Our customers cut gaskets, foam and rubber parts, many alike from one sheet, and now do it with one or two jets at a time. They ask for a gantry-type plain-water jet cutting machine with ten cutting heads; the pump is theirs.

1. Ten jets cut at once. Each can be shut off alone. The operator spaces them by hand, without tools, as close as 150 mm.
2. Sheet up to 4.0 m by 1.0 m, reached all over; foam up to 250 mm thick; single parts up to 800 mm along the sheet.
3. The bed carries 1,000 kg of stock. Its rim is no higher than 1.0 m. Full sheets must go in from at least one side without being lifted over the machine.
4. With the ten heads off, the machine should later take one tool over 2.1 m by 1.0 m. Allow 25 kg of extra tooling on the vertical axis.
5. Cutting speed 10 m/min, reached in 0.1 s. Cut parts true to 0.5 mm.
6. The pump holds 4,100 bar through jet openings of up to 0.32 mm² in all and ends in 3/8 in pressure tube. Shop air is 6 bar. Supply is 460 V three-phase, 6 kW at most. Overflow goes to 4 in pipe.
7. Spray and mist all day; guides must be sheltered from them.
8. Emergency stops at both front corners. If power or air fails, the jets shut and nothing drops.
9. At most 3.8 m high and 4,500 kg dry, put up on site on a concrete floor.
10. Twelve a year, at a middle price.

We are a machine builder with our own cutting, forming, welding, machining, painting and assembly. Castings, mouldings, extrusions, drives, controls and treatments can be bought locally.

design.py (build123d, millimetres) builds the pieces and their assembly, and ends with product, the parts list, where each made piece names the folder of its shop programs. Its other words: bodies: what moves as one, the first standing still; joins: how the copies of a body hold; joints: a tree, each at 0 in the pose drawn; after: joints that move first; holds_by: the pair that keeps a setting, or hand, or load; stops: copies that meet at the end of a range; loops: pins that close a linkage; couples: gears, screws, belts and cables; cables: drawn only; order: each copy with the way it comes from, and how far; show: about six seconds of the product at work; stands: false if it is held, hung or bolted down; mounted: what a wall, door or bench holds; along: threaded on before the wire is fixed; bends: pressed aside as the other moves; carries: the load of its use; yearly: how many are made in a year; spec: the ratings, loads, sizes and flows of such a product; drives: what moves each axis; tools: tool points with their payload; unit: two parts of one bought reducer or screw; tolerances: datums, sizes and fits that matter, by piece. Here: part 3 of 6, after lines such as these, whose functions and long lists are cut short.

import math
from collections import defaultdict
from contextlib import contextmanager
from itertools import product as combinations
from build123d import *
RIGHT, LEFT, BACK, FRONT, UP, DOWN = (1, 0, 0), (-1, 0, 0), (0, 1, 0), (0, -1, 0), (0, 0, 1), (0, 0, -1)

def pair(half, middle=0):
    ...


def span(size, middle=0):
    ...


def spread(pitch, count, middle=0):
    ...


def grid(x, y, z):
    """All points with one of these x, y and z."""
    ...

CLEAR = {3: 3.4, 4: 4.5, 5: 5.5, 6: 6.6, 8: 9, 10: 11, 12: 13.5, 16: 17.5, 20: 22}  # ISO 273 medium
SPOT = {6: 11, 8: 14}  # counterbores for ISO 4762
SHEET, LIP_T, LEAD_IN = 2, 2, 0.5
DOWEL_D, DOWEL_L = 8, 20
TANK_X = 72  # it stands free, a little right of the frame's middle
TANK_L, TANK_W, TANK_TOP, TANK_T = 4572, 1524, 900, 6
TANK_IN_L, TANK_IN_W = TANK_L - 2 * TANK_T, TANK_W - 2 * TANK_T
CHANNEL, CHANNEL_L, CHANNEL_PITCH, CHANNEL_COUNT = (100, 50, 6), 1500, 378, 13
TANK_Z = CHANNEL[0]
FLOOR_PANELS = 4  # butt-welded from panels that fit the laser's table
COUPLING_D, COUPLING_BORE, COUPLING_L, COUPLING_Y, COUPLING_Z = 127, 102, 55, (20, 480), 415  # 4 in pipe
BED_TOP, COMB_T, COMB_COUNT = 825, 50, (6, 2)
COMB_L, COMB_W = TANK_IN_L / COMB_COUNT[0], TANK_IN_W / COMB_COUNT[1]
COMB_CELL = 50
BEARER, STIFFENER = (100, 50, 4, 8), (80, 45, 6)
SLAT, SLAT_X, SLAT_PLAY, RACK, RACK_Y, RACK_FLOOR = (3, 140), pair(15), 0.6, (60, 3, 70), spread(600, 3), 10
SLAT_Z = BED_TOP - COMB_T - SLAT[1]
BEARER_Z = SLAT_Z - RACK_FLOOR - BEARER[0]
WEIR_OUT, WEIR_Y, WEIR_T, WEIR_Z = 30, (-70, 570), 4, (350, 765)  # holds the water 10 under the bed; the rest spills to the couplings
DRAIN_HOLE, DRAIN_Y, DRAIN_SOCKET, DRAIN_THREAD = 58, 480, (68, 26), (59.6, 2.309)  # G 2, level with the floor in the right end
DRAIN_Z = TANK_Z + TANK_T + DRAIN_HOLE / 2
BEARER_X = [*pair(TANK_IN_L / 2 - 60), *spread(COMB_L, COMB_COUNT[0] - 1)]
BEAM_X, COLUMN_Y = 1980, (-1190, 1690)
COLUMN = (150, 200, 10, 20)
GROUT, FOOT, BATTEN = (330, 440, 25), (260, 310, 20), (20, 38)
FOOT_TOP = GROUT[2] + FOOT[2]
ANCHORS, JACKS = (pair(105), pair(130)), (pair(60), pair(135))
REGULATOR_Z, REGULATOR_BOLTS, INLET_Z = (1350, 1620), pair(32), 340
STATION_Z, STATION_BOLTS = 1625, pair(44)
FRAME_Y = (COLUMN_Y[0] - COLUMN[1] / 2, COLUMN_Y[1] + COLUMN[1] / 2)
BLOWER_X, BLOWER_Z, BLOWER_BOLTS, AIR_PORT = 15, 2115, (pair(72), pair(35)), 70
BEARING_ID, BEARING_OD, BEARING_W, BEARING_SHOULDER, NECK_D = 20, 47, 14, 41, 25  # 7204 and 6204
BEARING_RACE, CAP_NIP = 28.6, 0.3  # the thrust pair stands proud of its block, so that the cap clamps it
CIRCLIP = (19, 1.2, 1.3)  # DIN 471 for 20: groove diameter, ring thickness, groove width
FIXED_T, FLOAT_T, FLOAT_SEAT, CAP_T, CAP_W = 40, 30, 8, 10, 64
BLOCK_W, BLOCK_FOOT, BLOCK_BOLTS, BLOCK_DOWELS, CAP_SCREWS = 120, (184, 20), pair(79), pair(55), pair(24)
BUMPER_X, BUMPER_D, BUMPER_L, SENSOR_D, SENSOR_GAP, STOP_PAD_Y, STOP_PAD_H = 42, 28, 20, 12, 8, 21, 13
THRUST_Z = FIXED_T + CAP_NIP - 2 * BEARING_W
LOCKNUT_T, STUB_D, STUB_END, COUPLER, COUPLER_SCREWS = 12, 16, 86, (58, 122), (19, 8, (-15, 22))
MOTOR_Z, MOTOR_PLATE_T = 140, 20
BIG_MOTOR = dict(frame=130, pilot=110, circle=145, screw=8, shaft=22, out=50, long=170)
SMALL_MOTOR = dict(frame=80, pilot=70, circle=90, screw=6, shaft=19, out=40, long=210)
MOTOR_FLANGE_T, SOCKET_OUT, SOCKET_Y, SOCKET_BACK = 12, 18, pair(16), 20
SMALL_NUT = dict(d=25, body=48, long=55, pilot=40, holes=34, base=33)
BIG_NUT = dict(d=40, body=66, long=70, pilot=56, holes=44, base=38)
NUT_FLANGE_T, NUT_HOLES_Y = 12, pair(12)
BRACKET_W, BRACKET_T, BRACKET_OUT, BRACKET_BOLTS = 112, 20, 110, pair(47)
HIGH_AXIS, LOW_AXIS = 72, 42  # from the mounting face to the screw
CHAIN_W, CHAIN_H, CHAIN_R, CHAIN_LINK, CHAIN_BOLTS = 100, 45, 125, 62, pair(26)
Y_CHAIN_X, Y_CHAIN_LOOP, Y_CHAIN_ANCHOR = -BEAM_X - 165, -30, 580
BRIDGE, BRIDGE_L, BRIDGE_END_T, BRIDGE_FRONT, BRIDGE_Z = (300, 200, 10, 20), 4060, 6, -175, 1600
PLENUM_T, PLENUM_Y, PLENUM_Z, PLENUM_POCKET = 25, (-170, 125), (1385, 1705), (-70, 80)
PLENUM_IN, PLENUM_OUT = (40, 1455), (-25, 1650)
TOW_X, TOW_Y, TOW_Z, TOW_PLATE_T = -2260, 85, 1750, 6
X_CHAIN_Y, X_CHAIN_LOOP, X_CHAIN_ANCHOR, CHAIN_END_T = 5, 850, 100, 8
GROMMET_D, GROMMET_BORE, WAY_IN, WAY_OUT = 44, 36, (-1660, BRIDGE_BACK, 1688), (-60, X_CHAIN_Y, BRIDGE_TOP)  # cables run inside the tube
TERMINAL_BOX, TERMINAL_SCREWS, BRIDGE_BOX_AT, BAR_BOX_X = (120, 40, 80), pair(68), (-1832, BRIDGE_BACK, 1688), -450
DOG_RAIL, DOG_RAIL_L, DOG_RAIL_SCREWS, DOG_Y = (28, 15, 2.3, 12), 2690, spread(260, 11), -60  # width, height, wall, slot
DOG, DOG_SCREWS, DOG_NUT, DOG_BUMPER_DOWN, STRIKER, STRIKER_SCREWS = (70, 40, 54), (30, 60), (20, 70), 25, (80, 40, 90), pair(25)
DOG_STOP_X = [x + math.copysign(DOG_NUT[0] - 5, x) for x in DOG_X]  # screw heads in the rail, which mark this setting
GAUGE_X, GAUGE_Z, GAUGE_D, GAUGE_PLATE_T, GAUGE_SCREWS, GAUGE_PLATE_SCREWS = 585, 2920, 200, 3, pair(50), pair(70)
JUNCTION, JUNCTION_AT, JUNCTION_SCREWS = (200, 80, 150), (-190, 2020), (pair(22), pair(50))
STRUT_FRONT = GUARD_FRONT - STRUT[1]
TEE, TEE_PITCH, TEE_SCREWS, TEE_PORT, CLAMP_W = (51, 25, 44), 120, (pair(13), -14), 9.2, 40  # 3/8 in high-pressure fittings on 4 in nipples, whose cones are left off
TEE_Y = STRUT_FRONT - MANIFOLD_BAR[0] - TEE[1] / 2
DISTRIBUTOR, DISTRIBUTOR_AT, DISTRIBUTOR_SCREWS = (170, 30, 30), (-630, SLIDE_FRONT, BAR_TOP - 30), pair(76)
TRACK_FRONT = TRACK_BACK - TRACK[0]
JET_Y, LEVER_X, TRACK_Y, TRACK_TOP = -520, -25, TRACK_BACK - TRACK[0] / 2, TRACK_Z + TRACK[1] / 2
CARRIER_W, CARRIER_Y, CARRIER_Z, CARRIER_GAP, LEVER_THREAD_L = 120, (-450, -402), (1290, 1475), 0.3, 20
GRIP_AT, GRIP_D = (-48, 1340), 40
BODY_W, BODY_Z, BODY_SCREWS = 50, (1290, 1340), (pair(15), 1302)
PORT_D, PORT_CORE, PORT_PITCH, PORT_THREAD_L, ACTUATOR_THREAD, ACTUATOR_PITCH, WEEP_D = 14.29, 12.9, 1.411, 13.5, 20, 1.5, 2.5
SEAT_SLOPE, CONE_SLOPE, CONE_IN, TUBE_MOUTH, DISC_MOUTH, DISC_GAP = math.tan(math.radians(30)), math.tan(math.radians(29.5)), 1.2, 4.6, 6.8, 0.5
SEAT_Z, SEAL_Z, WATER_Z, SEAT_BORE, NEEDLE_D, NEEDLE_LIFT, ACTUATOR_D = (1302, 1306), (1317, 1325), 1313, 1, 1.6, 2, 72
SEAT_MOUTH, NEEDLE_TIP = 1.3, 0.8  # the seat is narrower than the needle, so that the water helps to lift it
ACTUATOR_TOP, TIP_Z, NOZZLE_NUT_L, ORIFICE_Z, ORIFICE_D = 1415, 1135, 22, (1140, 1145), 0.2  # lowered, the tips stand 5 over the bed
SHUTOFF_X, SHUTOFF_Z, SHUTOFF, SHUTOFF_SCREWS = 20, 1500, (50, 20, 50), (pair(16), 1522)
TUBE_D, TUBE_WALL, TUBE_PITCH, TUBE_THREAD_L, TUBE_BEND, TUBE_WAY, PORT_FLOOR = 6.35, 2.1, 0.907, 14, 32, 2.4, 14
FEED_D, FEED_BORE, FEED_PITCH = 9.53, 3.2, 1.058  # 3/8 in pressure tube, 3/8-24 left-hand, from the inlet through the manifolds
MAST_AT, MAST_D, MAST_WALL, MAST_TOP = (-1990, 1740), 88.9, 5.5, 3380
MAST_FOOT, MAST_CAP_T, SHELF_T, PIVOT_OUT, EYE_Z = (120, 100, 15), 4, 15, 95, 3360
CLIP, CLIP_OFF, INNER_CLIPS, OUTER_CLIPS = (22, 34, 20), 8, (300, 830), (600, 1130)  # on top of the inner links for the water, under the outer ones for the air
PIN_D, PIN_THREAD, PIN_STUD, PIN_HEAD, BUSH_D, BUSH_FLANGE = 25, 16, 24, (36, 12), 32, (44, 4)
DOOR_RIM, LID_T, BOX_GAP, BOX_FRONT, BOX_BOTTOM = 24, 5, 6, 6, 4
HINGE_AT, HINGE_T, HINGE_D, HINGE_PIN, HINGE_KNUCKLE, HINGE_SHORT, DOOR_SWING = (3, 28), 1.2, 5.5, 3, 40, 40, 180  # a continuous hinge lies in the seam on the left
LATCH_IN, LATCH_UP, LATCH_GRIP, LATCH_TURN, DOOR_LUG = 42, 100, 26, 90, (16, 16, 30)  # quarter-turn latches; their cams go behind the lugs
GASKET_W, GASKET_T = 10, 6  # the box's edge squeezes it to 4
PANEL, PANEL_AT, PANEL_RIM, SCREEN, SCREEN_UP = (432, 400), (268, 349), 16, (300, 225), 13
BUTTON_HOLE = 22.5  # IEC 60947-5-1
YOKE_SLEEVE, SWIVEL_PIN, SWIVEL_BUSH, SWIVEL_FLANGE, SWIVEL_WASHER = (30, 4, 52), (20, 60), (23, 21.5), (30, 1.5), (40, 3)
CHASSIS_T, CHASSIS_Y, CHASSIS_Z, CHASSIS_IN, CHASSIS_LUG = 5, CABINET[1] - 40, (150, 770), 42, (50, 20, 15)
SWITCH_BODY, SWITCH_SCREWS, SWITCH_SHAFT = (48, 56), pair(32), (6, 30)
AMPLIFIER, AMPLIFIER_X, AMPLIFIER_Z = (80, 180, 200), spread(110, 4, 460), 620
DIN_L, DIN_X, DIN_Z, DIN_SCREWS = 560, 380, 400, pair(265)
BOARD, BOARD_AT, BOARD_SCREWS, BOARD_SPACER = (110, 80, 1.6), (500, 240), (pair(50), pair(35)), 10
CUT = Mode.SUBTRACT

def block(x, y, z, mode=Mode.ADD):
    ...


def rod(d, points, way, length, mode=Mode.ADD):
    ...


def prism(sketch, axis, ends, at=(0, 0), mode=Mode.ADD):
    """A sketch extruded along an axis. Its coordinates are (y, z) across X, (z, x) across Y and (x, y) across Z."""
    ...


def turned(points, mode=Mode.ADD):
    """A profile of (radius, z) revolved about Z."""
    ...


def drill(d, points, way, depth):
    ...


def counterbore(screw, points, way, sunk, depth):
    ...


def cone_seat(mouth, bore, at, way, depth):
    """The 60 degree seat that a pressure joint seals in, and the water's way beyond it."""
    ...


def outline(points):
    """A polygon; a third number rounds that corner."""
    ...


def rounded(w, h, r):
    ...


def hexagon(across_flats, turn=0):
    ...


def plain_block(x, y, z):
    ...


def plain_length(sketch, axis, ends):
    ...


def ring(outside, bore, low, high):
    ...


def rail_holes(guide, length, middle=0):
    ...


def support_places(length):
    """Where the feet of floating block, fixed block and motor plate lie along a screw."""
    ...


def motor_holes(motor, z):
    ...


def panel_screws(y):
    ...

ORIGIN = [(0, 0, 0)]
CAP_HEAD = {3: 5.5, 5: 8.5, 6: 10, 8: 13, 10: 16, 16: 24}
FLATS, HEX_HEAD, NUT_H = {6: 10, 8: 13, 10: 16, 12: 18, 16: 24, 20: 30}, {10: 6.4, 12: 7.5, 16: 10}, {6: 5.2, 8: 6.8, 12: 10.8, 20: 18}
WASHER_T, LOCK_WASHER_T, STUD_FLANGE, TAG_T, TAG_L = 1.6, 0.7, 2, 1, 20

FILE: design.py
def make_grout():
    with BuildPart() as grout:
        block(span(GROUT[0]), span(GROUT[1]), (0, GROUT[2]))
        drill(20, grid(*ANCHORS, 0), UP, GROUT[2])
        drill(12, grid(*JACKS, 0), UP, GROUT[2])
    return grout.part


def make_drain_plug():
    with BuildPart() as plug:
        rod(DRAIN_THREAD[0], [(0, 0, 6)], UP, DRAIN_SOCKET[1] - 2)
        block(span(27), span(27), (DRAIN_SOCKET[1], DRAIN_SOCKET[1] + 22))
    return plug.part


def make_honeycomb_panel():
    rise = COMB_CELL * math.cos(math.radians(30))
    rows, per_row = int((COMB_W - 20) // rise), int((COMB_L - 30) // COMB_CELL)
    cell = RegularPolygon((COMB_CELL - 1.2) / 2, 6, major_radius=False, rotation=30).wire()
    cells = [Pos(x + COMB_CELL / 4 * (-1) ** i, y) * cell for i, y in enumerate(spread(rise, rows)) for x in spread(COMB_CELL, per_row)]
    face = Face(Rectangle(COMB_L - 2, COMB_W - 2).wire(), cells)
    with BuildPart() as panel:
        extrude(face, amount=COMB_T, dir=UP)
    return panel.part


def rail_section(guide, play):
    w, h = guide["w"] / 2 + play, guide["h"] + play
    half = [(w, 0), (w, h - 15), (w - 3, h - 12), (w - 3, h - 8), (w, h - 5), (w, h)]
    return outline([*half, *((-y, z) for y, z in half[::-1])])


def guide_rail(guide, length):
    holes = grid(rail_holes(guide, length), 0, guide["h"])
    with BuildPart() as rail:
        prism(rail_section(guide, 0), "X", span(length))
        counterbore(guide["screw"], holes, DOWN, guide["h"] - guide["under"], guide["h"])
    return rail.part


def guide_block(guide):
    under = guide["h"] - 17
    with BuildPart() as carriage:
        block(span(guide["block_l"] - 30), span(guide["block_w"]), (under, guide["high"]))
        block(span(guide["block_l"]), span(guide["block_w"] - 2), (under, guide["high"] - 1))
        prism(rail_section(guide, 0.03), "X", span(guide["block_l"]), mode=CUT)
        drill(guide["screw"], grid(pair(guide["holes"]), pair(guide["holes"]), guide["high"]), DOWN, guide["tapped"])
    return carriage.part


def ball_screw(nut, length):
    """The ball track is left plain"""
    groove = -length - FLOAT_SEAT - BEARING_W
    steps = [
        (CIRCLIP[0], groove - 4, 0),
        (BEARING_ID, groove - 4, groove - CIRCLIP[2]),
        (BEARING_ID, groove, FIXED_T + LOCKNUT_T + 3),
        (NECK_D, -length - FLOAT_SEAT, THRUST_Z),
        (nut["d"], 2 - length, -2),
        (STUB_D, 0, STUB_END),
    ]
    with BuildPart() as screw:
        for d, start, end in steps:
            rod(d, [(0, 0, start)], UP, end - start)
    return screw.part


def ball_nut(nut):
    """Two square bodies with return tubes, and the preload collar between them."""
    side, collar = nut["body"], 16
    with BuildPart() as body:
        rod(nut["pilot"] - 0.05, ORIGIN, DOWN, 10)
        block(pair(nut["holes"] + 9), span(side + 4), (0, NUT_FLANGE_T))
        rod(side - 4, ORIGIN, UP, NUT_FLANGE_T + nut["long"] + collar)
        for start in (NUT_FLANGE_T, NUT_FLANGE_T + nut["long"] + collar):
            prism(rounded(side, side, 3), "Z", (start, start + nut["long"]))
            rod(8, [(-12, -side / 2 - 2, start + 10)], (24, 0, nut["long"] - 20), nut["long"] - 14)
        drill(nut["d"] + 0.06, [(0, 0, -10)], UP, 2 * BRACKET_OUT)
        drill(CLEAR[8], grid(pair(nut["holes"]), NUT_HOLES_Y, 0), UP, NUT_FLANGE_T)
    return body.part


def coupler(motor):
    with BuildPart() as hubs:
        start, end = COUPLER[0] - STUB_END, COUPLER[1] - STUB_END
        turned([(STUB_D / 2, start), (28, start), (28, -3), (24, -3), (24, 7), (28, 7), (28, end), (motor["shaft"] / 2, end), (motor["shaft"] / 2, 2), (STUB_D / 2, 2)])
        for slit in ((start, -3), (7, end)):
            block((0, 28), span(1.5), slit, CUT)
        drill(SPOT[6], grid(*COUPLER_SCREWS), BACK, 20)
        drill(CLEAR[6], grid(*COUPLER_SCREWS), FRONT, COUPLER_SCREWS[1])
        drill(6, grid(*COUPLER_SCREWS), FRONT, 35)
    return hubs.part

def motor_case(motor):
    half, notch = motor["frame"] / 2, motor["circle"] / 8**0.5 - CAP_HEAD[motor["screw"]] / 2 - 2
    quarter = [(half, -notch), (half, notch), (notch, notch)]
    section = [tuple(Vector(p).rotate(Axis.Z, a))[:2] for a in (0, 90, 180, 270) for p in quarter]
    with BuildPart() as case:
        rod(motor["pilot"] - 0.03, ORIGIN, DOWN, 4)
        prism(rounded(motor["frame"], motor["frame"], 8), "Z", (0, MOTOR_FLANGE_T))
        prism(outline(section), "Z", (MOTOR_FLANGE_T, motor["long"] - 30))
        rod(motor["frame"] - 14, [(0, 0, motor["long"] - 30)], UP, 30)
        rod(20, grid(half - 1, SOCKET_Y, motor["long"] - 55), RIGHT, SOCKET_OUT + 1)  # angled sockets for power and encoder
        rod(22, grid(half + SOCKET_OUT, SOCKET_Y, motor["long"] - SOCKET_BACK), DOWN, 48)
        drill(motor["shaft"] + 0.1, [(0, 0, -4)], UP, 60)
        drill(CLEAR[motor["screw"]], motor_holes(motor, 0), UP, MOTOR_FLANGE_T)
    return case.part


def motor_shaft(motor):
    with BuildPart() as shaft:
        rod(motor["shaft"], [(0, 0, -motor["out"])], UP, motor["out"] + 55)
    return shaft.part


def make_bumper():
    with BuildPart() as bumper:
        turned([(0, -10), (4, -10), (4, 0), (BUMPER_D / 2, 0), (BUMPER_D / 2 - 1.5, BUMPER_L, 2), (0, BUMPER_L)])
    return bumper.part


def make_stop_pad():
    with BuildPart() as pad:
        rod(8, ORIGIN, DOWN, 10)
        prism(hexagon(FLATS[8]), "Z", (0, STOP_PAD_H))
    return pad.part


def make_dog_rail():
    w, h, wall, slot = DOG_RAIL
    with BuildPart() as rail:
        block(span(DOG_RAIL_L), span(w), (0, h))
        block(span(DOG_RAIL_L), span(w - 2 * wall), (wall, h - wall), CUT)
        block(span(DOG_RAIL_L), span(slot), (0, wall), CUT)
        drill(CLEAR[6], grid(DOG_RAIL_SCREWS + DOG_STOP_X, 0, h), DOWN, wall)
    return rail.part


DOG_NUT_TOP = DOG_RAIL[2] + 6


def make_dog_nut():
    w, _, wall, slot = DOG_RAIL
    with BuildPart() as nut:
        block(DOG_NUT, span(w - 2 * wall - 1), (wall, DOG_NUT_TOP))
        block(DOG_NUT, span(slot - 0.4), (0.5, wall))
        drill(8, grid(DOG_SCREWS, 0, 0), UP, DOG_NUT_TOP)
    return nut.part


SWITCH_L = 62


def make_limit_switch():
    with BuildPart() as switch:
        rod(SENSOR_D, [(0, 0, SENSOR_GAP - BUMPER_L)], UP, SWITCH_L)
    return switch.part


BLOWER_AXIS, SCROLL_W, FILTER = (-132, -87), 120, (168, 75, 313)


def blower(hand):
    """Hangs by its outlet flange; the filter goes on the side of hand."""
    axis = lambda x: [(hand * x, *BLOWER_AXIS)]
    with BuildPart() as fan:
        block(pair(BLOWER_BOLTS[0][1] + 11), (-4, 0), pair(BLOWER_BOLTS[1][1] + 13))
        block(span(SCROLL_W - 4), (BLOWER_AXIS[0], -4), pair(37))
        rod(250, axis(-SCROLL_W / 2), (hand, 0, 0), SCROLL_W)
        rod(256, axis(-SCROLL_W / 2) + axis(SCROLL_W / 2 - 3), (hand, 0, 0), 3)
        rod(190, axis(0), (hand, 0, 0), FILTER[1])
        rod(112, axis(0), (-hand, 0, 0), 150)
        rod(16, axis(0), (hand, 0, 0), FILTER[2])
        drill(8, axis(FILTER[2]), (-hand, 0, 0), 20)
        drill(AIR_PORT - 4, ORIGIN, FRONT, 60)
        drill(CLEAR[6], grid(BLOWER_BOLTS[0], 0, BLOWER_BOLTS[1]), FRONT, 4)
    return fan.part


CHAIN_WALL, CHAIN_END = 7, 15


def chain_links(places, width):
    """Crossbars and pivot bosses of the links that lie at these places round the bend's middle."""
    with Locations(*(Pos(0, 0, CHAIN_R) * place for place in places)):
        block(span(22), span(width - CHAIN_WALL), (1 - CHAIN_R, 5 - CHAIN_R))
        block(span(14), span(width - CHAIN_WALL), (CHAIN_H - CHAIN_R - 5, CHAIN_H - CHAIN_R - 1))
        for side in (-1, 1):
            rod(30, [(0, side * (width / 2 - 2), CHAIN_H / 2 - CHAIN_R)], (0, side, 0), 2)


def chain_run(length, width, turn=0):
    """Straight links behind the bend: the lower run, or turned over, the upper one."""
    for side in (-1, 1):
        block((-length - CHAIN_END, 0), (side * (width / 2 - CHAIN_WALL), side * (width / 2 - 1)), (2 * CHAIN_R - CHAIN_H, 2 * CHAIN_R) if turn else (0, CHAIN_H))
    chain_links([Pos(-x, 0, 0) * Rot(0, turn, 0) for x in range(CHAIN_LINK // 2, length - 2 * CHAIN_END, CHAIN_LINK)], width)


def chain_bend(links):
    """It bulges toward +x."""
    with BuildSketch() as band:
        Circle(CHAIN_R)
        Circle(CHAIN_R - CHAIN_H, mode=CUT)
        split(bisect_by=Plane.ZX)
    for side in (-1, 1):
        prism(band.sketch, "Y", (side * (CHAIN_W / 2 - CHAIN_WALL), side * (CHAIN_W / 2 - 1)), (CHAIN_R, 0))
    chain_links([Rot(0, 15 - 180 + 30 * i, 0) for i in range(links)], CHAIN_W)


def chain_bracket(x, z, width, hole):
    block(pair(CHAIN_END, x), span(width - CHAIN_WALL), (z, z + CHAIN_END_T))
    drill(hole, grid(x, CHAIN_BOLTS, z), UP, CHAIN_END_T)


# Each drag chain is drawn as a fixed and a moving part; the rolling of its links is left out
Y_CHAIN_LOW, Y_CHAIN_HIGH, X_CHAIN_RUN = Y_CHAIN_ANCHOR - Y_CHAIN_LOOP, TOW_Y - Y_CHAIN_LOOP, X_CHAIN_LOOP - X_CHAIN_ANCHOR


def make_y_chain_run():
    width = CHAIN_W - 2 * CHAIN_WALL - 0.4
    with BuildPart() as chain:
        chain_run(Y_CHAIN_LOW, width)
        chain_bracket(-Y_CHAIN_LOW, 0, width, 6)
    return chain.part


def make_y_chain_bend():
    with BuildPart() as chain:
        chain_bend(4)
        chain_run(Y_CHAIN_HIGH, CHAIN_W, 180)
        chain_bracket(-Y_CHAIN_HIGH, 2 * CHAIN_R - CHAIN_END_T, CHAIN_W, 6)
    return chain.part


def make_x_chain():
    with BuildPart() as chain:
        chain_bend(6)
        for turn in (0, 180):
            chain_run(X_CHAIN_RUN, CHAIN_W, turn)
        chain_bracket(-X_CHAIN_RUN, 0, CHAIN_W, CLEAR[6])
    return chain.part


def make_x_chain_end():
    with BuildPart() as end:
        chain_bracket(0, 0, CHAIN_W + 2 * CHAIN_WALL + 4, 6)
        for side in (-1, 1):
            block(pair(CHAIN_END), (side * (CHAIN_W / 2 + 0.5), side * (CHAIN_W + CHAIN_WALL + 4) / 2), (-CHAIN_H, 0))
    return end.part


def make_grommet():
    lip, seat, wall = GROMMET_D / 2 + 3, GROMMET_D / 2, BRIDGE[2]
    with BuildPart() as grommet:
        turned([(GROMMET_BORE / 2, -wall - 2), (seat + 1, -wall - 2), (seat + 1, -wall), (seat, -wall), (seat, 0), (lip, 0), (lip, 3), (GROMMET_BORE / 2, 3)])
    return grommet.part


def make_terminal_box():
    with BuildPart() as box:
        prism(rounded(TERMINAL_BOX[2], TERMINAL_BOX[0], 6), "Y", (0, TERMINAL_BOX[1]))
        block(pair(TERMINAL_SCREWS[1] + 8), (0, 4), span(24))
        drill(CLEAR[6], grid(TERMINAL_SCREWS, 0, 0), BACK, 4)
    return box.part


def make_air_distributor():
    with BuildPart() as distributor:
        block(span(DISTRIBUTOR[0]), (0, DISTRIBUTOR[1]), span(DISTRIBUTOR[2]))
        drill(CLEAR[5], grid(DISTRIBUTOR_SCREWS, 0, 0), BACK, DISTRIBUTOR[1])
    return distributor.part


def make_junction_box():
    with BuildPart() as box:
        prism(rounded(JUNCTION[2], JUNCTION[0], 8), "Y", (0, JUNCTION[1]))
        drill(6, grid(JUNCTION_SCREWS[0], 0, JUNCTION_SCREWS[1]), BACK, 12)
    return box.part


def make_gauge():
    r = GAUGE_D / 2
    with BuildPart() as case:
        turned([(0, -25), (8, -25), (8, 0), (r - 8, 0), (r - 8, 20), (r, 20), (r, 42, 8), (r - 22, 42), (r - 22, 32), (0, 32)])
        drill(6, grid(0, GAUGE_SCREWS, 0), UP, 12)
    return case.part


def make_gauge_dial():
    r = GAUGE_D / 2 - 22
    with BuildPart() as dial:
        rod(2 * r, [(0, 0, 32)], UP, 3)
        with Locations(*(Rot(0, 0, a) for a in spread(27, 11))):
            block(span(2), (r - 16, r - 3), (34.5, 35), CUT)
        with Locations(Rot(0, 0, 135)):
            block(span(4), (-20, r - 18), (35, 37))
    return dial.part


TEE_GLAND = 30


def pressure_fitting(sides, tube):
    """A tee or an elbow: 3/8 in glands at the sides, and on top a collet gland, which keeps bending off the tube's thread."""
    with BuildPart() as fitting:
        block(span(TEE[0]), span(TEE[1]), span(TEE[2]))
        prism(hexagon(round(tube + 10)), "Z", (0, TEE[2] / 2 + 12))
        turned([(0, 0), (tube / 2 + 4, 0), (tube / 2 + 4, TEE[2] / 2 + 12), (tube / 2 + 1.5, TEE[2] / 2 + 40), (0, TEE[2] / 2 + 40)])
        for side in sides:
            prism(hexagon(21, 30), "X", (0, side * (TEE_PORT + TEE_GLAND)))
        for side in sides:
            drill(FEED_D, [(side * TEE_PORT, 0, 0)], (side, 0, 0), TEE_GLAND)
        drill(FEED_BORE, [(-TEE_PORT if -1 in sides else -3, 0, 0)], RIGHT, 2 * TEE_PORT if -1 in sides else TEE_PORT + 3)
        drill(tube + 0.1, [(0, 0, 12)], UP, 60)
        drill(round(tube / 3, 1), ORIGIN, UP, 12)
        drill(CLEAR[6], grid(TEE_SCREWS[0], -TEE[1] / 2, TEE_SCREWS[1]), BACK, TEE[1])
    return fitting.part


CLAMP_DEPTH = STRUT_FRONT - TEE_Y + TEE[1] / 2


def make_tube_clamp():
    with BuildPart() as clamp:
        block(span(CLAMP_W), (-CLAMP_DEPTH, 0), span(30))
        drill(FEED_D, [(0, TEE_Y - STRUT_FRONT, -15)], UP, 30)
        drill(CLEAR[6], grid(TEE_SCREWS[0], 0, 0), FRONT, CLAMP_DEPTH)
    return clamp.part


def make_boom_clip():
    with BuildPart() as clip:
        prism(outline([(-CLIP[1] / 2, 0), (CLIP[1] / 2, 0), (CLIP[1] / 2, CLIP[2], 8), (-CLIP[1] / 2, CLIP[2], 2)]), "X", span(CLIP[0]))
        drill(10, [(-CLIP[0] / 2, CLIP_OFF, CLIP[2] / 2)], RIGHT, CLIP[0])
        drill(CLEAR[5], [(0, -CLIP_OFF, 0)], UP, CLIP[2])
    return clip.part


LEVER_HUB = CARRIER_Z[1] - TRACK_TOP + 4


def make_clamp_lever():
    """Shut, with its pin on the track."""
    with BuildPart() as lever:
        rod(8, ORIGIN, UP, LEVER_HUB)
        rod(10, [(0, 0, LEVER_HUB)], DOWN, LEVER_THREAD_L)
        rod(30, [(0, 0, LEVER_HUB)], UP, 16)
        rod(12, [(0, 0, LEVER_HUB + 10)], Vector(UP).rotate(Axis.Y, -7), 150)
    return lever.part


GRIP_STUD = TRACK_FRONT - CARRIER_Y[0] + 4


def make_head_grip():
    """Screwed home, with its tip on the track."""
    with BuildPart() as grip:
        turned([(0, 0), (3, 0), (3, 2), (4, 2), (4, GRIP_STUD), (9, GRIP_STUD), (9, GRIP_STUD + 8), (GRIP_D / 2, GRIP_STUD + 10), (GRIP_D / 2, GRIP_STUD + 22, 4), (0, GRIP_STUD + 22)])
    return grip.part


def disc_nose(z, way):
    """Half the outline of a disc's cone, from the flange to the tip; z is the mouth of the seat that it seals in."""
    tip, flange = DISC_MOUTH / 2 - CONE_IN * SEAT_SLOPE, z - way * DISC_GAP
    return [(PORT_CORE / 2 - 0.2, flange), (tip + (CONE_IN + DISC_GAP) * CONE_SLOPE, flange), (tip, z + way * CONE_IN), (0, z + way * CONE_IN)]


def make_valve_seat():
    high = SEAT_Z[1] - SEAT_Z[0]
    with BuildPart() as disc:
        turned([*disc_nose(0, -1)[::-1], *disc_nose(high, 1)])
        cone_seat(SEAT_MOUTH, SEAT_BORE, (0, 0, high + CONE_IN), DOWN, high + 2 * CONE_IN)
    return disc.part


def make_orifice():
    high = ORIFICE_Z[1] - ORIFICE_Z[0]
    with BuildPart() as disc:
        turned([(0, 0), (PORT_CORE / 2 - 0.2, 0), *disc_nose(high, 1)])
        drill(ORIFICE_D, ORIGIN, UP, high + CONE_IN)
    return disc.part


def make_needle_seal():
    """Its O-ring is drawn as squeezed into the bore."""
    high = SEAL_Z[1] - SEAL_Z[0]
    with BuildPart() as seal:
        turned([(NEEDLE_D / 2, 0), (3.85, 0), (3.85, 2), (4, 2.5), (4, 3.5), (3.85, 4), (3.85, high), (NEEDLE_D / 2, high)])
    return seal.part


ACTUATOR_H, NEEDLE_HEAD = ACTUATOR_TOP - BODY_Z[1], (-3, 20)


def make_valve_actuator():
    nose, r = SEAL_Z[1] - BODY_Z[1], ACTUATOR_THREAD / 2
    with BuildPart() as actuator:
        turned([(0, nose), (6, nose), (6, -10), (r, -10), (r, 12), (ACTUATOR_D / 2, 12, 3), (ACTUATOR_D / 2, 46), (27, 52), (27, ACTUATOR_H, 4), (0, ACTUATOR_H)])
        rod(11, [(0, -20, 62)], FRONT, 16)  # muffler
        drill(NEEDLE_D + 0.06, [(0, 0, nose)], UP, -nose)
        drill(2, [(0, 0, nose + 2)], LEFT, r)  # vents the needle seal
        drill(6.06, [(0, 0, NEEDLE_HEAD[0] - 1)], UP, NEEDLE_HEAD[1] - NEEDLE_HEAD[0] + 1 + NEEDLE_LIFT)
        drill(10, [(0, 0, ACTUATOR_H)], DOWN, 9)
    return actuator.part


def make_valve_needle():
    with BuildPart() as needle:
        tip, shoulder = (SEAT_Z[1] + CONE_IN - BODY_Z[1] + (d - SEAT_MOUTH) / 2 / SEAT_SLOPE for d in (NEEDLE_TIP, NEEDLE_D))
        turned([(0, tip), (NEEDLE_TIP / 2, tip), (NEEDLE_D / 2, shoulder), (NEEDLE_D / 2, 0), (0, 0)])
        rod(6, [(0, 0, NEEDLE_HEAD[0])], UP, NEEDLE_HEAD[1] - NEEDLE_HEAD[0])
    return needle.part


def make_solenoid():
    with BuildPart() as valve:
        rod(10, [(0, 0, -7)], UP, 12)
        block(span(44), span(18), (4, 20))
        block((-22, 2), span(18), (20, 34))
    return valve.part


COLLAR_L = 8


def make_tube_gland():
    with BuildPart() as gland:
        rod(PORT_D, [(0, 0, -8)], UP, 10)
        prism(hexagon(16), "Z", (2, 12))
        drill(TUBE_D, [(0, 0, -8)], UP, COLLAR_L)
        drill(TUBE_D + 0.2, [(0, 0, COLLAR_L - 8)], UP, 20)
    return gland.part


SHUTOFF_PORT, HANDLE_UP = 40, 100


def make_shutoff_valve():
    with BuildPart() as valve:
        block(span(SHUTOFF[0]), span(SHUTOFF[1]), (-15, SHUTOFF[2] - 15))
        prism(hexagon(16, 30), "X", pair(SHUTOFF_PORT))
        prism(hexagon(16), "Z", (0, 58))
        rod(6, ORIGIN, UP, HANDLE_UP + 3)
        rod(13, ORIGIN, LEFT, SHUTOFF_PORT + 10)  # the inlet's collet grips the whip
        for side in (-1, 1):
            drill(TUBE_D, [(side * PORT_FLOOR, 0, 0)], (side, 0, 0), COLLAR_L + 3)
            drill(TUBE_D + 0.2, [(side * (PORT_FLOOR + COLLAR_L + 3), 0, 0)], (side, 0, 0), SHUTOFF_PORT)
            cone_seat(TUBE_MOUTH, TUBE_WAY, (side * PORT_FLOOR, 0, 0), (-side, 0, 0), PORT_FLOOR)
        drill(CLEAR[5], grid(SHUTOFF_SCREWS[0], -SHUTOFF[1] / 2, SHUTOFF_SCREWS[1] - SHUTOFF_Z), BACK, SHUTOFF[1])
    return valve.part


def make_shutoff_handle():
    with BuildPart() as handle:
        rod(16, [(-32, 0, HANDLE_UP)], RIGHT, 64)
        rod(12, [(0, 0, HANDLE_UP - 10)], UP, 10)
        drill(6, [(0, 0, HANDLE_UP - 10)], UP, 14)
    return handle.part


SWIVEL_IN, SWIVEL_OUT = 16, 48


def make_swivel():
    with BuildPart() as swivel:
        rod(10, ORIGIN, DOWN, 11)
        rod(28, ORIGIN, UP, 32)
        drill(12.06, [(0, 0, 32)], DOWN, 20)
        drill(18.1, [(0, 0, 19.9)], UP, 5.2)
    return swivel.part


def make_swivel_head():
    with BuildPart() as head:
        rod(12, [(0, 0, 12)], UP, 22)
        rod(18, [(0, 0, 20)], UP, 5)
        block(span(30), span(24), (33, 61))
        prism(hexagon(16, 30), "X", (0, 30), (0, SWIVEL_OUT))
    return head.part


EYE_UP, EYE_R, EYE_WIRE, EYE_SHANK, ROPE_D = 22, 14, 8, 13, 3
EYE_SEAT = EYE_R - (EYE_WIRE + ROPE_D) / 2 - 0.05  # from an eye's middle to that of the rope in it


def make_eye_bolt():
    with BuildPart() as bolt:
        rod(8, ORIGIN, DOWN, EYE_SHANK)
        rod(20, ORIGIN, UP, 7)
        with Locations(Pos(0, 0, EYE_UP) * Rot(90, 0, 0)):
            Torus(EYE_R, EYE_WIRE / 2)
    return bolt.part


TURNBUCKLE_L = 400


def make_turnbuckle():
    end = TURNBUCKLE_L / 2
    with BuildPart() as buckle:
        rod(7, [(0, 0, 27 - end)], UP, TURNBUCKLE_L - 54)
        block(span(22), span(12), span(170))
        block(span(12), span(12), span(130), CUT)
        with Locations(*(Pos(0, 0, z) * Rot(90, 0, 0) for z in pair(end - EYE_R))):
            Torus(EYE_R, EYE_WIRE / 2)
    return buckle.part


def wire_rope(length):
    """A loop at each end; length is between the loops' tips."""
    with BuildPart() as rope:
        rod(ROPE_D, [(0, 0, 2 * EYE_R + 4)], UP, length - 4 * EYE_R - 8)
        rod(9, [(0, 0, 2 * EYE_R - 1), (0, 0, length - 2 * EYE_R - 15)], UP, 16)
        with Locations(*(Pos(0, 0, z) * Rot(0, 90, 0) for z in (EYE_R, length - EYE_R))):
            Torus(EYE_R, ROPE_D / 2)
    return rope.part


BEZEL_T = 10


def make_panel_pc():
    with BuildPart() as pc:
        prism(rounded(PANEL[1], PANEL[0], 4), "Y", (-BEZEL_T, 0))
        block(span(PANEL[0] - 2 * PANEL_RIM - 4), (0, 70), span(PANEL[1] - 2 * PANEL_RIM - 4))
        drill(5, [(x - PANEL_AT[0], 0, z - PANEL_AT[1]) for x, _, z in panel_screws(0)], FRONT, 8)
    return pc.part


def make_panel_keypad():
    top, bottom = SCREEN_UP + SCREEN[1] / 2, SCREEN_UP - SCREEN[1] / 2
    keys = grid(spread(25, 5, -90) + spread(25, 5, 90), -BEZEL_T - 1, top + 22) + grid(spread(25, 12), -BEZEL_T - 1, (bottom - 14, bottom - 34))
    with BuildPart() as keypad:
        block(span(PANEL[0] - 28), (-BEZEL_T - 1, -BEZEL_T), span(PANEL[1] - 28))
        block(span(SCREEN[0]), (-BEZEL_T - 1, -BEZEL_T), (bottom, top), CUT)
        with Locations(*keys):
            Box(19, 3, 14, align=(Align.CENTER, Align.MAX, Align.CENTER))
    return keypad.part


def make_panel_screen():
    return plain_block(span(SCREEN[0]), (-BEZEL_T - 1, -BEZEL_T), span(SCREEN[1], SCREEN_UP))


LEGEND_T, BARREL = 1.5, (22, 40)


def operator(head, grip=False):
    """A 22 mm panel device; head is its profile above the legend plate."""
    with BuildPart() as device:
        turned([(0, -BARREL[1]), (BARREL[0] / 2, -BARREL[1]), (BARREL[0] / 2, LEGEND_T), (15, LEGEND_T), (15, 7), *head, (0, head[-1][1])])
        if grip:
            block(span(7), span(30), (head[-1][1], head[-1][1] + 13))
    return device.part


def make_push_button():
    return operator([(12, 7), (12, 15, 2)])


def make_selector():
    return operator([(13, 7), (13, 12)], grip=True)


def make_knob():
    return operator([(21, 7), (18, 32, 3)])


def make_stop_button():
    return operator([(11, 7), (11, 26), (20, 26), (20, 42, 6)])


def make_usb_socket():
    with BuildPart() as socket:
        add(operator([(13, 7), (13, 9)]))
        block(span(13), span(6), (0, 9), CUT)
    return socket.part


def make_main_switch():
    with BuildPart() as handle:
        add(make_selector())
        block(span(SWITCH_SHAFT[0] + 2), span(SWITCH_SHAFT[0] + 2), (-BARREL[1], 3 - SWITCH_SHAFT[1]), CUT)
    return handle.part


def make_switch_body():
    """Its square shaft reaches into the handle, which holds the door shut while the switch is on."""
    with BuildPart() as body:
        block(span(SWITCH_BODY[0]), (-SWITCH_BODY[1], 0), span(SWITCH_BODY[0]))
        block(pair(SWITCH_SCREWS[1] + 8), (-3, 0), span(SWITCH_BODY[0]))
        block(span(SWITCH_SHAFT[0]), (SWITCH_SHAFT[1] - CHASSIS_Y, 0), span(SWITCH_SHAFT[0]))
        drill(CLEAR[5], grid(SWITCH_SCREWS, 0, 0), FRONT, 3)
    return body.part


def hinge_leaf(size, x, own):
    """The leaf that lies at x, with every other knuckle."""
    length = size[2] - HINGE_SHORT
    starts = grid(*HINGE_AT, [HINGE_SHORT / 2 + z for z in range(0, length, HINGE_KNUCKLE)])
    with BuildPart() as leaf:
        block(x, (SHEET + GASKET_T + 1, HINGE_AT[1]), span(length, size[2] / 2))
        rod(HINGE_D, starts[own::2], UP, HINGE_KNUCKLE)
        with Locations(*starts[1 - own :: 2]):
            block(span(2 * BOX_GAP), span(HINGE_D + 0.5), (-0.05, HINGE_KNUCKLE + 0.05), CUT)
        drill(HINGE_PIN + 0.06, starts[:1], UP, length)
    return leaf.part


def box_leaf(size):
    return hinge_leaf(size, (BOX_GAP - HINGE_T, BOX_GAP), 0)


def door_leaf(size):
    return hinge_leaf(size, (SHEET, SHEET + HINGE_T), 1)


def hinge_pin(size):
    top = [(*HINGE_AT, size[2] - HINGE_SHORT / 2)]
    with BuildPart() as pin:
        rod(HINGE_PIN, top, DOWN, size[2] - HINGE_SHORT)
        rod(HINGE_D, top, UP, 2)
    return pin.part


LATCH_SQUARE, LATCH_TAB, CAM_T, CAM_W, CAM_RAMP = 9, 4, 3, 20, (7, 2.2)


def make_latch_housing():
    """The cam's tab runs in the quarter that is cut from its end."""
    with BuildPart() as housing:
        turned([(7.05, 0.1 - LATCH_GRIP), (BARREL[0] / 2, 0.1 - LATCH_GRIP), (BARREL[0] / 2, 0), (14, 0), (14, 4, 2), (9.1, 4), (9.1, 0), (7.05, 0)])
        block((-LATCH_TAB / 2, BARREL[0]), (-BARREL[0], LATCH_TAB / 2), (-LATCH_GRIP, 5 - LATCH_GRIP), CUT)
    return housing.part


def make_latch_insert():
    end = 0.2 - LATCH_GRIP - CAM_T
    with BuildPart() as insert:
        turned([(0, -LATCH_GRIP), (7, -LATCH_GRIP), (7, 0), (9, 0), (9, 4), (0, 4)])
        block(span(LATCH_SQUARE), span(LATCH_SQUARE), (end, -LATCH_GRIP))
        block(span(2), span(20), (1, 4), CUT)
        drill(6, [(0, 0, end)], UP, 12)
    return insert.part


def make_latch_cam():
    """Its edges are ramps, which draw the door in against the gasket."""
    with BuildPart() as cam:
        prism(rounded(42, CAM_W, 4), "Z", (-LATCH_GRIP - CAM_T, -LATCH_GRIP), (9, 0))
        for side in (-1, 1):
            edge = side * CAM_W / 2
            prism(outline([(edge - side * CAM_RAMP[0], -LATCH_GRIP), (edge, -LATCH_GRIP), (edge, -LATCH_GRIP - CAM_RAMP[1])]), "X", (12, 30), mode=CUT)
        block((7.5, 10.5), span(LATCH_TAB), (-LATCH_GRIP, 4 - LATCH_GRIP))
        block(span(LATCH_SQUARE + 0.1), span(LATCH_SQUARE + 0.1), (-LATCH_GRIP - CAM_T, -LATCH_GRIP), CUT)
    return cam.part


SWIVEL_STUD, SPRING_SEAT = 22, 2 * SWIVEL_FLANGE[1] + YOKE_SLEEVE[2] + SWIVEL_WASHER[1]


def make_shoulder_screw():
    r, top = SWIVEL_PIN[0] / 2 - 0.015, SWIVEL_PIN[1]
    with BuildPart() as screw:
        turned([(0, -SWIVEL_STUD), (PIN_THREAD / 2, -SWIVEL_STUD), (PIN_THREAD / 2, 0), (r, 0), (r, top), (15, top), (15, top + 14, 1), (0, top + 14)])
        prism(hexagon(10), "Z", (top + 6, top + 14), mode=CUT)
    return screw.part


def make_swivel_bush():
    with BuildPart() as bush:
        add(ring(SWIVEL_FLANGE[0], SWIVEL_PIN[0] + 0.05, 0, SWIVEL_FLANGE[1]))
        add(ring(SWIVEL_BUSH[0], SWIVEL_PIN[0] + 0.05, 0, SWIVEL_BUSH[1]))
    return bush.part


def make_disc_spring():
    """As it is fitted, pressed down from 2.65."""
    inner, outer, high, t = SWIVEL_PIN[0] / 2 + 0.2, SWIVEL_WASHER[0] / 2, SWIVEL_PIN[1] - SPRING_SEAT, 1.5
    with BuildPart() as spring:
        turned([(outer, 0), (outer, t), (inner + 1, high), (inner, high), (inner, high - t), (outer - 1, 0)])
    return spring.part


def make_legend_plate():
    with BuildPart() as plate:
        prism(rounded(30, 48, 2), "Z", (0, LEGEND_T), (0, 8))
        drill(BUTTON_HOLE, ORIGIN, UP, LEGEND_T)
    return plate.part


def make_keyboard():
    with BuildPart() as keyboard:
        prism(rounded(300, 130, 6), "Z", (0, 14))
        with Locations(*grid(spread(19, 15), spread(19, 6), 14)):
            Box(16, 16, 5, align=(Align.CENTER, Align.CENTER, Align.MIN))
    return keyboard.part


def make_pendant():
    with BuildPart() as pendant:
        prism(rounded(76, 34, 8), "Z", (-100, 55), (0, -17))
        with Locations(*grid(spread(18, 3), -34, spread(18, 5, -45))):
            Box(13, 2, 12, align=(Align.CENTER, Align.MAX, Align.CENTER))
    return pendant.part


def make_pendant_head():
    return plain_length(outline([(55, -42, 4), (55, 42, 4), (112, 24, 8), (112, -24, 8)]), "Y", (-40, 0))


def make_mushroom():
    with BuildPart() as button:
        turned([(0, 0), (10, 0), (10, 10), (17, 10), (17, 24, 5), (0, 24)])
    return button.part


STATION = (72, 56, 72)


def make_stop_station():
    with BuildPart() as box:
        prism(rounded(STATION[2], STATION[0], 6), "Y", (-STATION[1], 0))
        block(span(24), (-4, 0), pair(STATION_BOLTS[1] + 8))
        drill(CLEAR[5], grid(0, 0, STATION_BOLTS), FRONT, 4)
    return box.part


def cable_gland(d):
    with BuildPart() as gland:
        rod(d, ORIGIN, DOWN, 8)
        prism(hexagon(d + 5), "Z", (0, 7))
        turned([(0, 7), (d / 2 + 1.5, 7), (d / 2 + 1.5, 28, 4), (0, 28)])
        drill(d - 8, [(0, 0, -8)], UP, 36)
    return gland.part


REGULATOR_OUT = 34


def make_air_regulator():
    with BuildPart() as regulator:
        block((-3, 0), pair(REGULATOR_BOLTS[1] + 9), span(30))
        block((-REGULATOR_OUT - 25, -3), span(48), span(50))
        with Locations((-REGULATOR_OUT, 0, 0)):
            turned([(0, -130), (5, -130), (5, -105), (20, -100, 8), (20, 0), (17, 0), (17, 60), (21, 60), (21, 100, 4), (0, 100)])
        rod(42, [(-REGULATOR_OUT, 0, 0)], LEFT, 45)
        drill(CLEAR[6], grid(0, REGULATOR_BOLTS, 0), LEFT, 3)
    return regulator.part


def make_servo_amplifier():
    w, d, h = AMPLIFIER
    with BuildPart() as amplifier:
        block(span(w), (-d, 0), span(h))
        block(span(w), (-3, 0), span(h + 40))
        with Locations(*grid(spread(10, 7), -30, 0)):
            Box(5, 40, h, mode=CUT)
        drill(CLEAR[5], grid(0, 0, pair(h / 2 + 10)), FRONT, 3)
    return amplifier.part


def make_din_rail():
    with BuildPart() as rail:
        prism(outline([(0, -13.5), (0, 13.5), (-6.5, 13.5), (-6.5, 17.5), (-7.5, 17.5), (-7.5, 12.5), (-1, 12.5), (-1, -12.5), (-7.5, -12.5), (-7.5, -17.5), (-6.5, -17.5), (-6.5, -13.5)]), "X", span(DIN_L))
        drill(CLEAR[5], grid(DIN_SCREWS, 0, 0), FRONT, 1)
    return rail.part


def din_device(w, d, h):
    with BuildPart() as device:
        block(span(w), (-d + 15, -3), span(h))
        block(span(w), (-d, -3), span(45))
        block(span(w), (-7.5, 0), span(35), CUT)
        for side in (-1, 1):
            block(span(w), (-6.5, -5), (side * 17, side * 17.5))  # catches behind the rail's flanges
    return device.part


def make_board_spacer():
    with BuildPart() as spacer:
        prism(hexagon(5.5), "Z", (0, BOARD_SPACER))
        rod(3, ORIGIN, DOWN, 5)
        drill(3, [(0, 0, BOARD_SPACER)], DOWN, 7)
    return spacer.part


# ---------------------------------------------------------------- where the copies go, in the order of assembly


class Layout:
    """Collects each copy's place and body, the joins, and the steps of assembly."""

    def __init__(self):
        self.places, self.bodies, self.standard = defaultdict(list), defaultdict(list), {}
        self.joins, self.steps, self.frame, self.body = [], [], Location(), "frame"

    def step(self, names, way, travel):
        self.steps.append({"put": names} if not self.steps else {"put": names, "from": self.direction(way), "travel": travel})

    def via(self, *moves):
        """The last step leaves its place by these moves."""
        self.steps[-1] = {"put": self.steps[-1]["put"], "path": [self.direction(move) for move in moves]}

    def swung(self, at, axis, angle):
        """The last step leaves its place by turning first."""
        self.steps[-1]["turn"] = {"at": list((self.frame * Pos(*at)).position), "axis": self.direction(axis), "angle": angle}

    def in_place(self, how):
        self.steps[-1] = {"put": self.steps[-1]["put"], "in_place": how}

    def direction(self, way):
        return [round(v, 6) for v in (self.frame * Pos(*way)).position - self.frame.position]

    def put(self, piece, places=Location(), way=UP, travel=150, body=None, also=False, **joins):
        """also: in one step with the piece before. joins: weld=[copies] and the like."""
        names = []
        for place in places if isinstance(places, list) else [places]:
            self.places[piece].append(self.frame * (place if isinstance(place, Location) else Pos(*place)))
            names.append(f"{piece}-{len(self.places[piece])}")
        self.bodies[body or self.body] += names
        self.joins += [[name, other, kind] for kind, others in joins.items() for other in others for name in names]
        if also:
            self.steps[-1]["put"] += names
        else:
            self.step(list(names), way, travel)
        return names

    def fasten(self, kind, d, length, points, way, body=None, travel=None):
        """Standard screws or nuts that bear at the points and come in from way."""
        size = f"M{d}x{length}" if length else f"M{d}"
        self.standard[f"{kind} {size}"] = f"{STANDARDS[kind]} {size}"
        return self.put(f"{kind} {size}", [seat(p, way) for p in points], way, travel or length + 15, body)

    @contextmanager
    def on(self, frame=Location(), body=None):
        before = self.frame, self.body
        self.frame, self.body = self.frame * frame, body or self.body
        yield
        self.frame, self.body = before

    @contextmanager
    def group(self, name, way=UP, travel=150):
        """What is put meanwhile is built aside, and then comes in as one."""
        outer, self.steps = self.steps, []
        yield
        built, self.steps = {"group": name, "steps": self.steps}, outer
        first = not outer
        outer.append(built)
        outer.append({"put": ["@" + name]} if first else {"put": ["@" + name], "from": self.direction(way), "travel": travel})


def seat(at, way, along=None):
    """The place with its z along way."""
    return Plane(at, x_dir=along, z_dir=way).location


STANDARDS = {"Cap screw": "ISO4762", "Button screw": "ISO7380", "Countersunk screw": "ISO10642", "Hex bolt": "ISO4017", "Anchor": "ROD", "Nut": "ISO4032", "Thin nut": "ISO4035", "Nylon nut": "ISO7040", "Washer": "ISO7089"}
layout = Layout()
put, fasten, via, swung, in_place, on, group = layout.put, layout.fasten, layout.via, layout.swung, layout.in_place, layout.on, layout.group
SIDES = {"left": -BEAM_X, "right": BEAM_X}
X_BLOWER, Y_BLOWER = Pos(-BRIDGE_L / 2 - PLENUM_T, *PLENUM_IN) * Rot(0, 0, -90), Pos(BLOWER_X, FRAME_Y[0], BLOWER_Z)
MAST_BOSS = seat((MAST_AT[0] + MAST_D / 2, MAST_AT[1], EYE_Z), RIGHT, UP)
DRIVES, DOGS, STEADIES, DOORS, EARTHS, ANCHORED, PARTED, HEADS, MOUNTED = {}, {}, {}, {}, {}, {}, {}, [], []


def lay_earth(name, place, host=None):
    """A toothed washer and a ring terminal on a stud that is welded to its host, or under a screw; its tail points along the place's x."""
    with on(place):
        if host:
            put("Earth stud", travel=30, weld=host)
        put("Lock washer", (0, 0, STUD_FLANGE if host else 0), travel=30)
        with on(Pos(0, 0, LOCK_WASHER_T + (STUD_FLANGE if host else 0))):
            put("Ring terminal", travel=30)
            EARTHS[name] = layout.frame
            if host:
                fasten("Nylon nut", 6, 0, [(0, 0, TAG_T)], UP, travel=30)
            else:
                fasten("Button screw", 6, 12, [(0, 0, TAG_T)], UP)

def lay_tank():
    """It is rolled in between the right columns once the frame stands."""
    floor_z, racks, slats = TANK_Z + TANK_T, {}, {}
    with on(Pos(TANK_X, 0, 0)):
        with group("tank", RIGHT, TANK_L):
            floors = []
            for x in spread(TANK_IN_L / FLOOR_PANELS, FLOOR_PANELS):
                floors += put("Tank floor", (x, 0, TANK_Z), weld=floors[-1:])
            for i in range(CHANNEL_COUNT):
                last = i == CHANNEL_COUNT - 1
                x = TANK_IN_L / 2 if last else i * CHANNEL_PITCH - TANK_IN_L / 2
                above = floors[min(int((x + CHANNEL[1] / 2) / TANK_IN_L * FLOOR_PANELS + FLOOR_PANELS / 2), FLOOR_PANELS - 1)]
                MOUNTED.extend(put("Floor channel", Pos(x, 0, TANK_Z / 2) * Rot(0, 0, 180 * last), DOWN, weld=[above]))
            ends = put("Tank drain end", (-(TANK_L - TANK_T) / 2, 0, TANK_Z), LEFT, weld=floors[:1])
            ends += put("Tank end", ((TANK_L - TANK_T) / 2, 0, TANK_Z), RIGHT, weld=floors[-1:])
            walls = {side: put("Tank side", (0, side * (TANK_W - TANK_T) / 2, TANK_Z), (0, side, 0), weld=ends + floors) for side in (-1, 1)}
            put("Tank coupling", grid(-TANK_L / 2 - COUPLING_L, COUPLING_Y, COUPLING_Z), LEFT, weld=ends[:1])
            weir = put("Tank weir", (-TANK_IN_L / 2, 0, WEIR_Z[0]), travel=600, weld=ends[:1])
            put("Weir floor", (-TANK_IN_L / 2, 0, WEIR_Z[0]), RIGHT, weld=ends[:1] + weir)
            with on(seat((TANK_L / 2, DRAIN_Y, DRAIN_Z), RIGHT)):
                put("Drain socket", weld=ends[1:])
                put("Drain plug", travel=40)
            lay_earth("tank", seat((-BEAM_X - TANK_X, TANK_W / 2, 200), BACK, DOWN), walls[1])
            for x in BEARER_X:
                for side in walls:
                    put("Tank stiffener", Pos(x, side * (TANK_IN_W / 2 - STIFFENER[1]), floor_z) * Rot(0, 0, 90 - 90 * side), travel=900, weld=walls[side])
                bearer = put("Bed bearer", (x, 0, BEARER_Z + BEARER[0] / 2), travel=400, weld=walls[-1] + walls[1])
                racks[x] = put("Slat rack", grid(x, RACK_Y, SLAT_Z - RACK_FLOOR), travel=300, weld=bearer)
        for x, aside, _ in grid(BEARER_X, SLAT_X, 0):
            slats[x + aside] = put("Bed slat", (x + aside, 0, SLAT_Z), travel=300, rests=racks[x])[0]
        for x, y, z in grid(spread(COMB_L, COMB_COUNT[0]), spread(COMB_W, COMB_COUNT[1]), BED_TOP - COMB_T):
            put("Honeycomb panel", (x, y, z), rests=[name for at, name in slats.items() if abs(at - x) < COMB_L / 2])


def lay_columns():
    """They stand on their jack screws, with the nuts only snug, until the rails are level and parallel."""
    kinds = ("Console column", "Cabinet column", "Stop column", "Column")
    for kind, at in zip(kinds, grid(pair(BEAM_X), COLUMN_Y, 0)):
        with on(Pos(*at)):
            ANCHORED[at] = fasten("Anchor", 20, 90, grid(*ANCHORS, 90), UP)
            with group(kind.lower()):
                foot = put("Column foot", (0, 0, GROUT[2]))
                tube = put(kind, (0, 0, FOOT_TOP), weld=foot)
                if kind == "Cabinet column":
                    lay_earth("frame", seat((0, -COLUMN[1] / 2, 200), FRONT, DOWN), tube)
                fasten("Nut", 12, 0, grid(*JACKS, FOOT_TOP), UP)
                fasten("Hex bolt", 12, 60, grid(*JACKS, 60), UP)
            fasten("Nut", 20, 0, grid(*ANCHORS, FOOT_TOP), UP, travel=60)


def lay_grout():
    for at, anchors in ANCHORED.items():
        with on(Pos(*at)):
            form = put("Long batten", grid(pair((GROUT[0] + BATTEN[0]) / 2), 0, 0))
            form += put("Short batten", grid(0, pair((GROUT[1] + BATTEN[0]) / 2), 0))
            MOUNTED.extend(put("Grout", glue=anchors + form))
            in_place("poured")


def lay_guide(axis, guide, length, frame, blocks, *bodies, end=1):
    """A rail on the frame's x, its screws, and the blocks that run onto it from one end: all of one body, or each of its own."""
    with on(frame):
        put(f"{axis} rail", travel=60)
        fasten("Cap screw", guide["screw"], guide["bolt"], grid(rail_holes(guide, length), 0, guide["under"]), UP)
        for x, body in zip(blocks[::end], bodies * len(blocks)):
            put(f"{axis} block", (x, 0, 0), (end, 0, 0), (length + guide["block_l"]) / 2 - end * x + 10, body)


def lay_bedding(name, place, bed):
    put(f"{name} bedding", place, glue=bed)
    in_place("poured")


def lay_dowels(points, way, host):
    put("Dowel", [seat(p, way) * Pos(0, 0, -DOWEL_L / 2) for p in points], way, 30, press=host)


def lay_end_stop():
    """In a bearing block's inner face."""
    put("Limit switch", (-BUMPER_X, 0, 0), DOWN, 60)
    put("Sensor nut", seat((-BUMPER_X, 0, 0), DOWN), DOWN, 30)
    put("Stop pad", seat((-BUMPER_X, STOP_PAD_Y, 0), DOWN), DOWN, 30)
    return put("Bumper", seat((BUMPER_X, 0, 0), DOWN), DOWN, 30)


def lay_drive(name, frame, length, nut_at, moving, bed):
    """One screw drive, built aside on its screw and then bolted to its bed."""
    axis = name[0].upper()
    nut, motor, high = BIG_NUT if axis == "X" else SMALL_NUT, SMALL_MOTOR if axis == "Z" else BIG_MOTOR, LOW_AXIS if axis == "Z" else HIGH_AXIS
    own = (lambda piece: f"Z {piece.lower()}") if axis == "Z" else str
    bracket, rotor, far = "X nut bracket" if axis == "X" else "Nut bracket", f"{name} screw", Pos(0, 0, -length) * Rot(0, 180, 0)
    flange, cap_z = nut_at - BRACKET_OUT + BRACKET_T, FIXED_T + CAP_NIP
    with on(frame):
        lay_dowels(grid(BLOCK_DOWELS, -high, support_places(length)), BACK, bed)
        with group(f"{name} drive", BACK, 120):
            screw = put(f"{axis} ball screw", body=rotor)
            ball = put(f"{axis} ball nut", (0, 0, flange), body=moving, also=True)
            brackets = put(bracket, (0, 0, flange - BRACKET_T), DOWN, length + nut_at + 50, moving)
            fasten("Cap screw", 8, 25, grid(pair(nut["holes"]), NUT_HOLES_Y, flange + NUT_FLANGE_T), UP, moving)
            if axis != "Y":
                brackets += put(bracket, (0, 0, nut_at + BRACKET_OUT - BRACKET_T), UP, 50 - nut_at, moving)
            with group(f"{name} fixed bearing", UP, 130):
                housings = put(own("Fixed block"))
                for z in (THRUST_Z, THRUST_Z + BEARING_W):
                    put("Thrust bearing outer ring", (0, 0, z), travel=50)
                    put("Thrust bearing inner ring", (0, 0, z), body=rotor, also=True)
                put("Bearing cap", (0, 0, cap_z), travel=30)
                fasten("Cap screw", 6, 20, grid(CAP_SCREWS, CAP_SCREWS, cap_z + CAP_T), UP)
                bumpers = lay_end_stop()
            put("Locknut", (0, 0, cap_z), travel=70, body=rotor)
            hubs = put(own("Coupler"), (0, 0, STUB_END), travel=50, body=rotor, clamp=screw)
            with group(f"{name} motor", UP, 60):
                put(own("Motor plate"), (0, 0, MOTOR_Z - MOTOR_PLATE_T))
                case = put(own("Servo motor"), (0, 0, MOTOR_Z), travel=70)
                shaft = put(own("Servo shaft"), (0, 0, MOTOR_Z), body=rotor, also=True, clamp=hubs)
                fasten("Cap screw", motor["screw"], 30, motor_holes(motor, MOTOR_Z + MOTOR_FLANGE_T), UP)
            fasten("Cap screw", 6, 20, [Vector(p) + Vector(0, 0, STUB_END) for p in grid(*COUPLER_SCREWS)], BACK, rotor)
            with on(far):
                put("Radial bearing outer ring", (0, 0, FLOAT_SEAT), travel=40)
                put("Radial bearing inner ring", (0, 0, FLOAT_SEAT), body=rotor, also=True, press=screw)
                put("Circlip", (0, 0, FLOAT_SEAT + BEARING_W), travel=20, body=rotor, snap=screw)
                with group(f"{name} floating bearing", UP, 60):
                    housings += put(own("Floating block"))
                    bumpers += lay_end_stop()
        fasten("Cap screw", 10, 35, grid(BLOCK_BOLTS, BLOCK_FOOT[1] - high, support_places(length)), BACK)
        DRIVES[name] = dict(frame=layout.frame, length=length, screw=screw[0], nut=ball[0], brackets=brackets, housings=housings, bumpers=bumpers, by=case + shaft, motor=motor)


def lay_blower(kind, frame, hand, length):
    with on(frame):
        put(kind, way=FRONT, travel=50)
        fasten("Cap screw", 6, length, grid(BLOWER_BOLTS[0], -4, BLOWER_BOLTS[1]), FRONT)
        with on(seat((0, *BLOWER_AXIS), (hand, 0, 0))):
            put("Blower filter", travel=260)
            put("Filter cap", also=True)
            fasten("Cap screw", 8, 16, [(0, 0, FILTER[2] + 2)], UP)
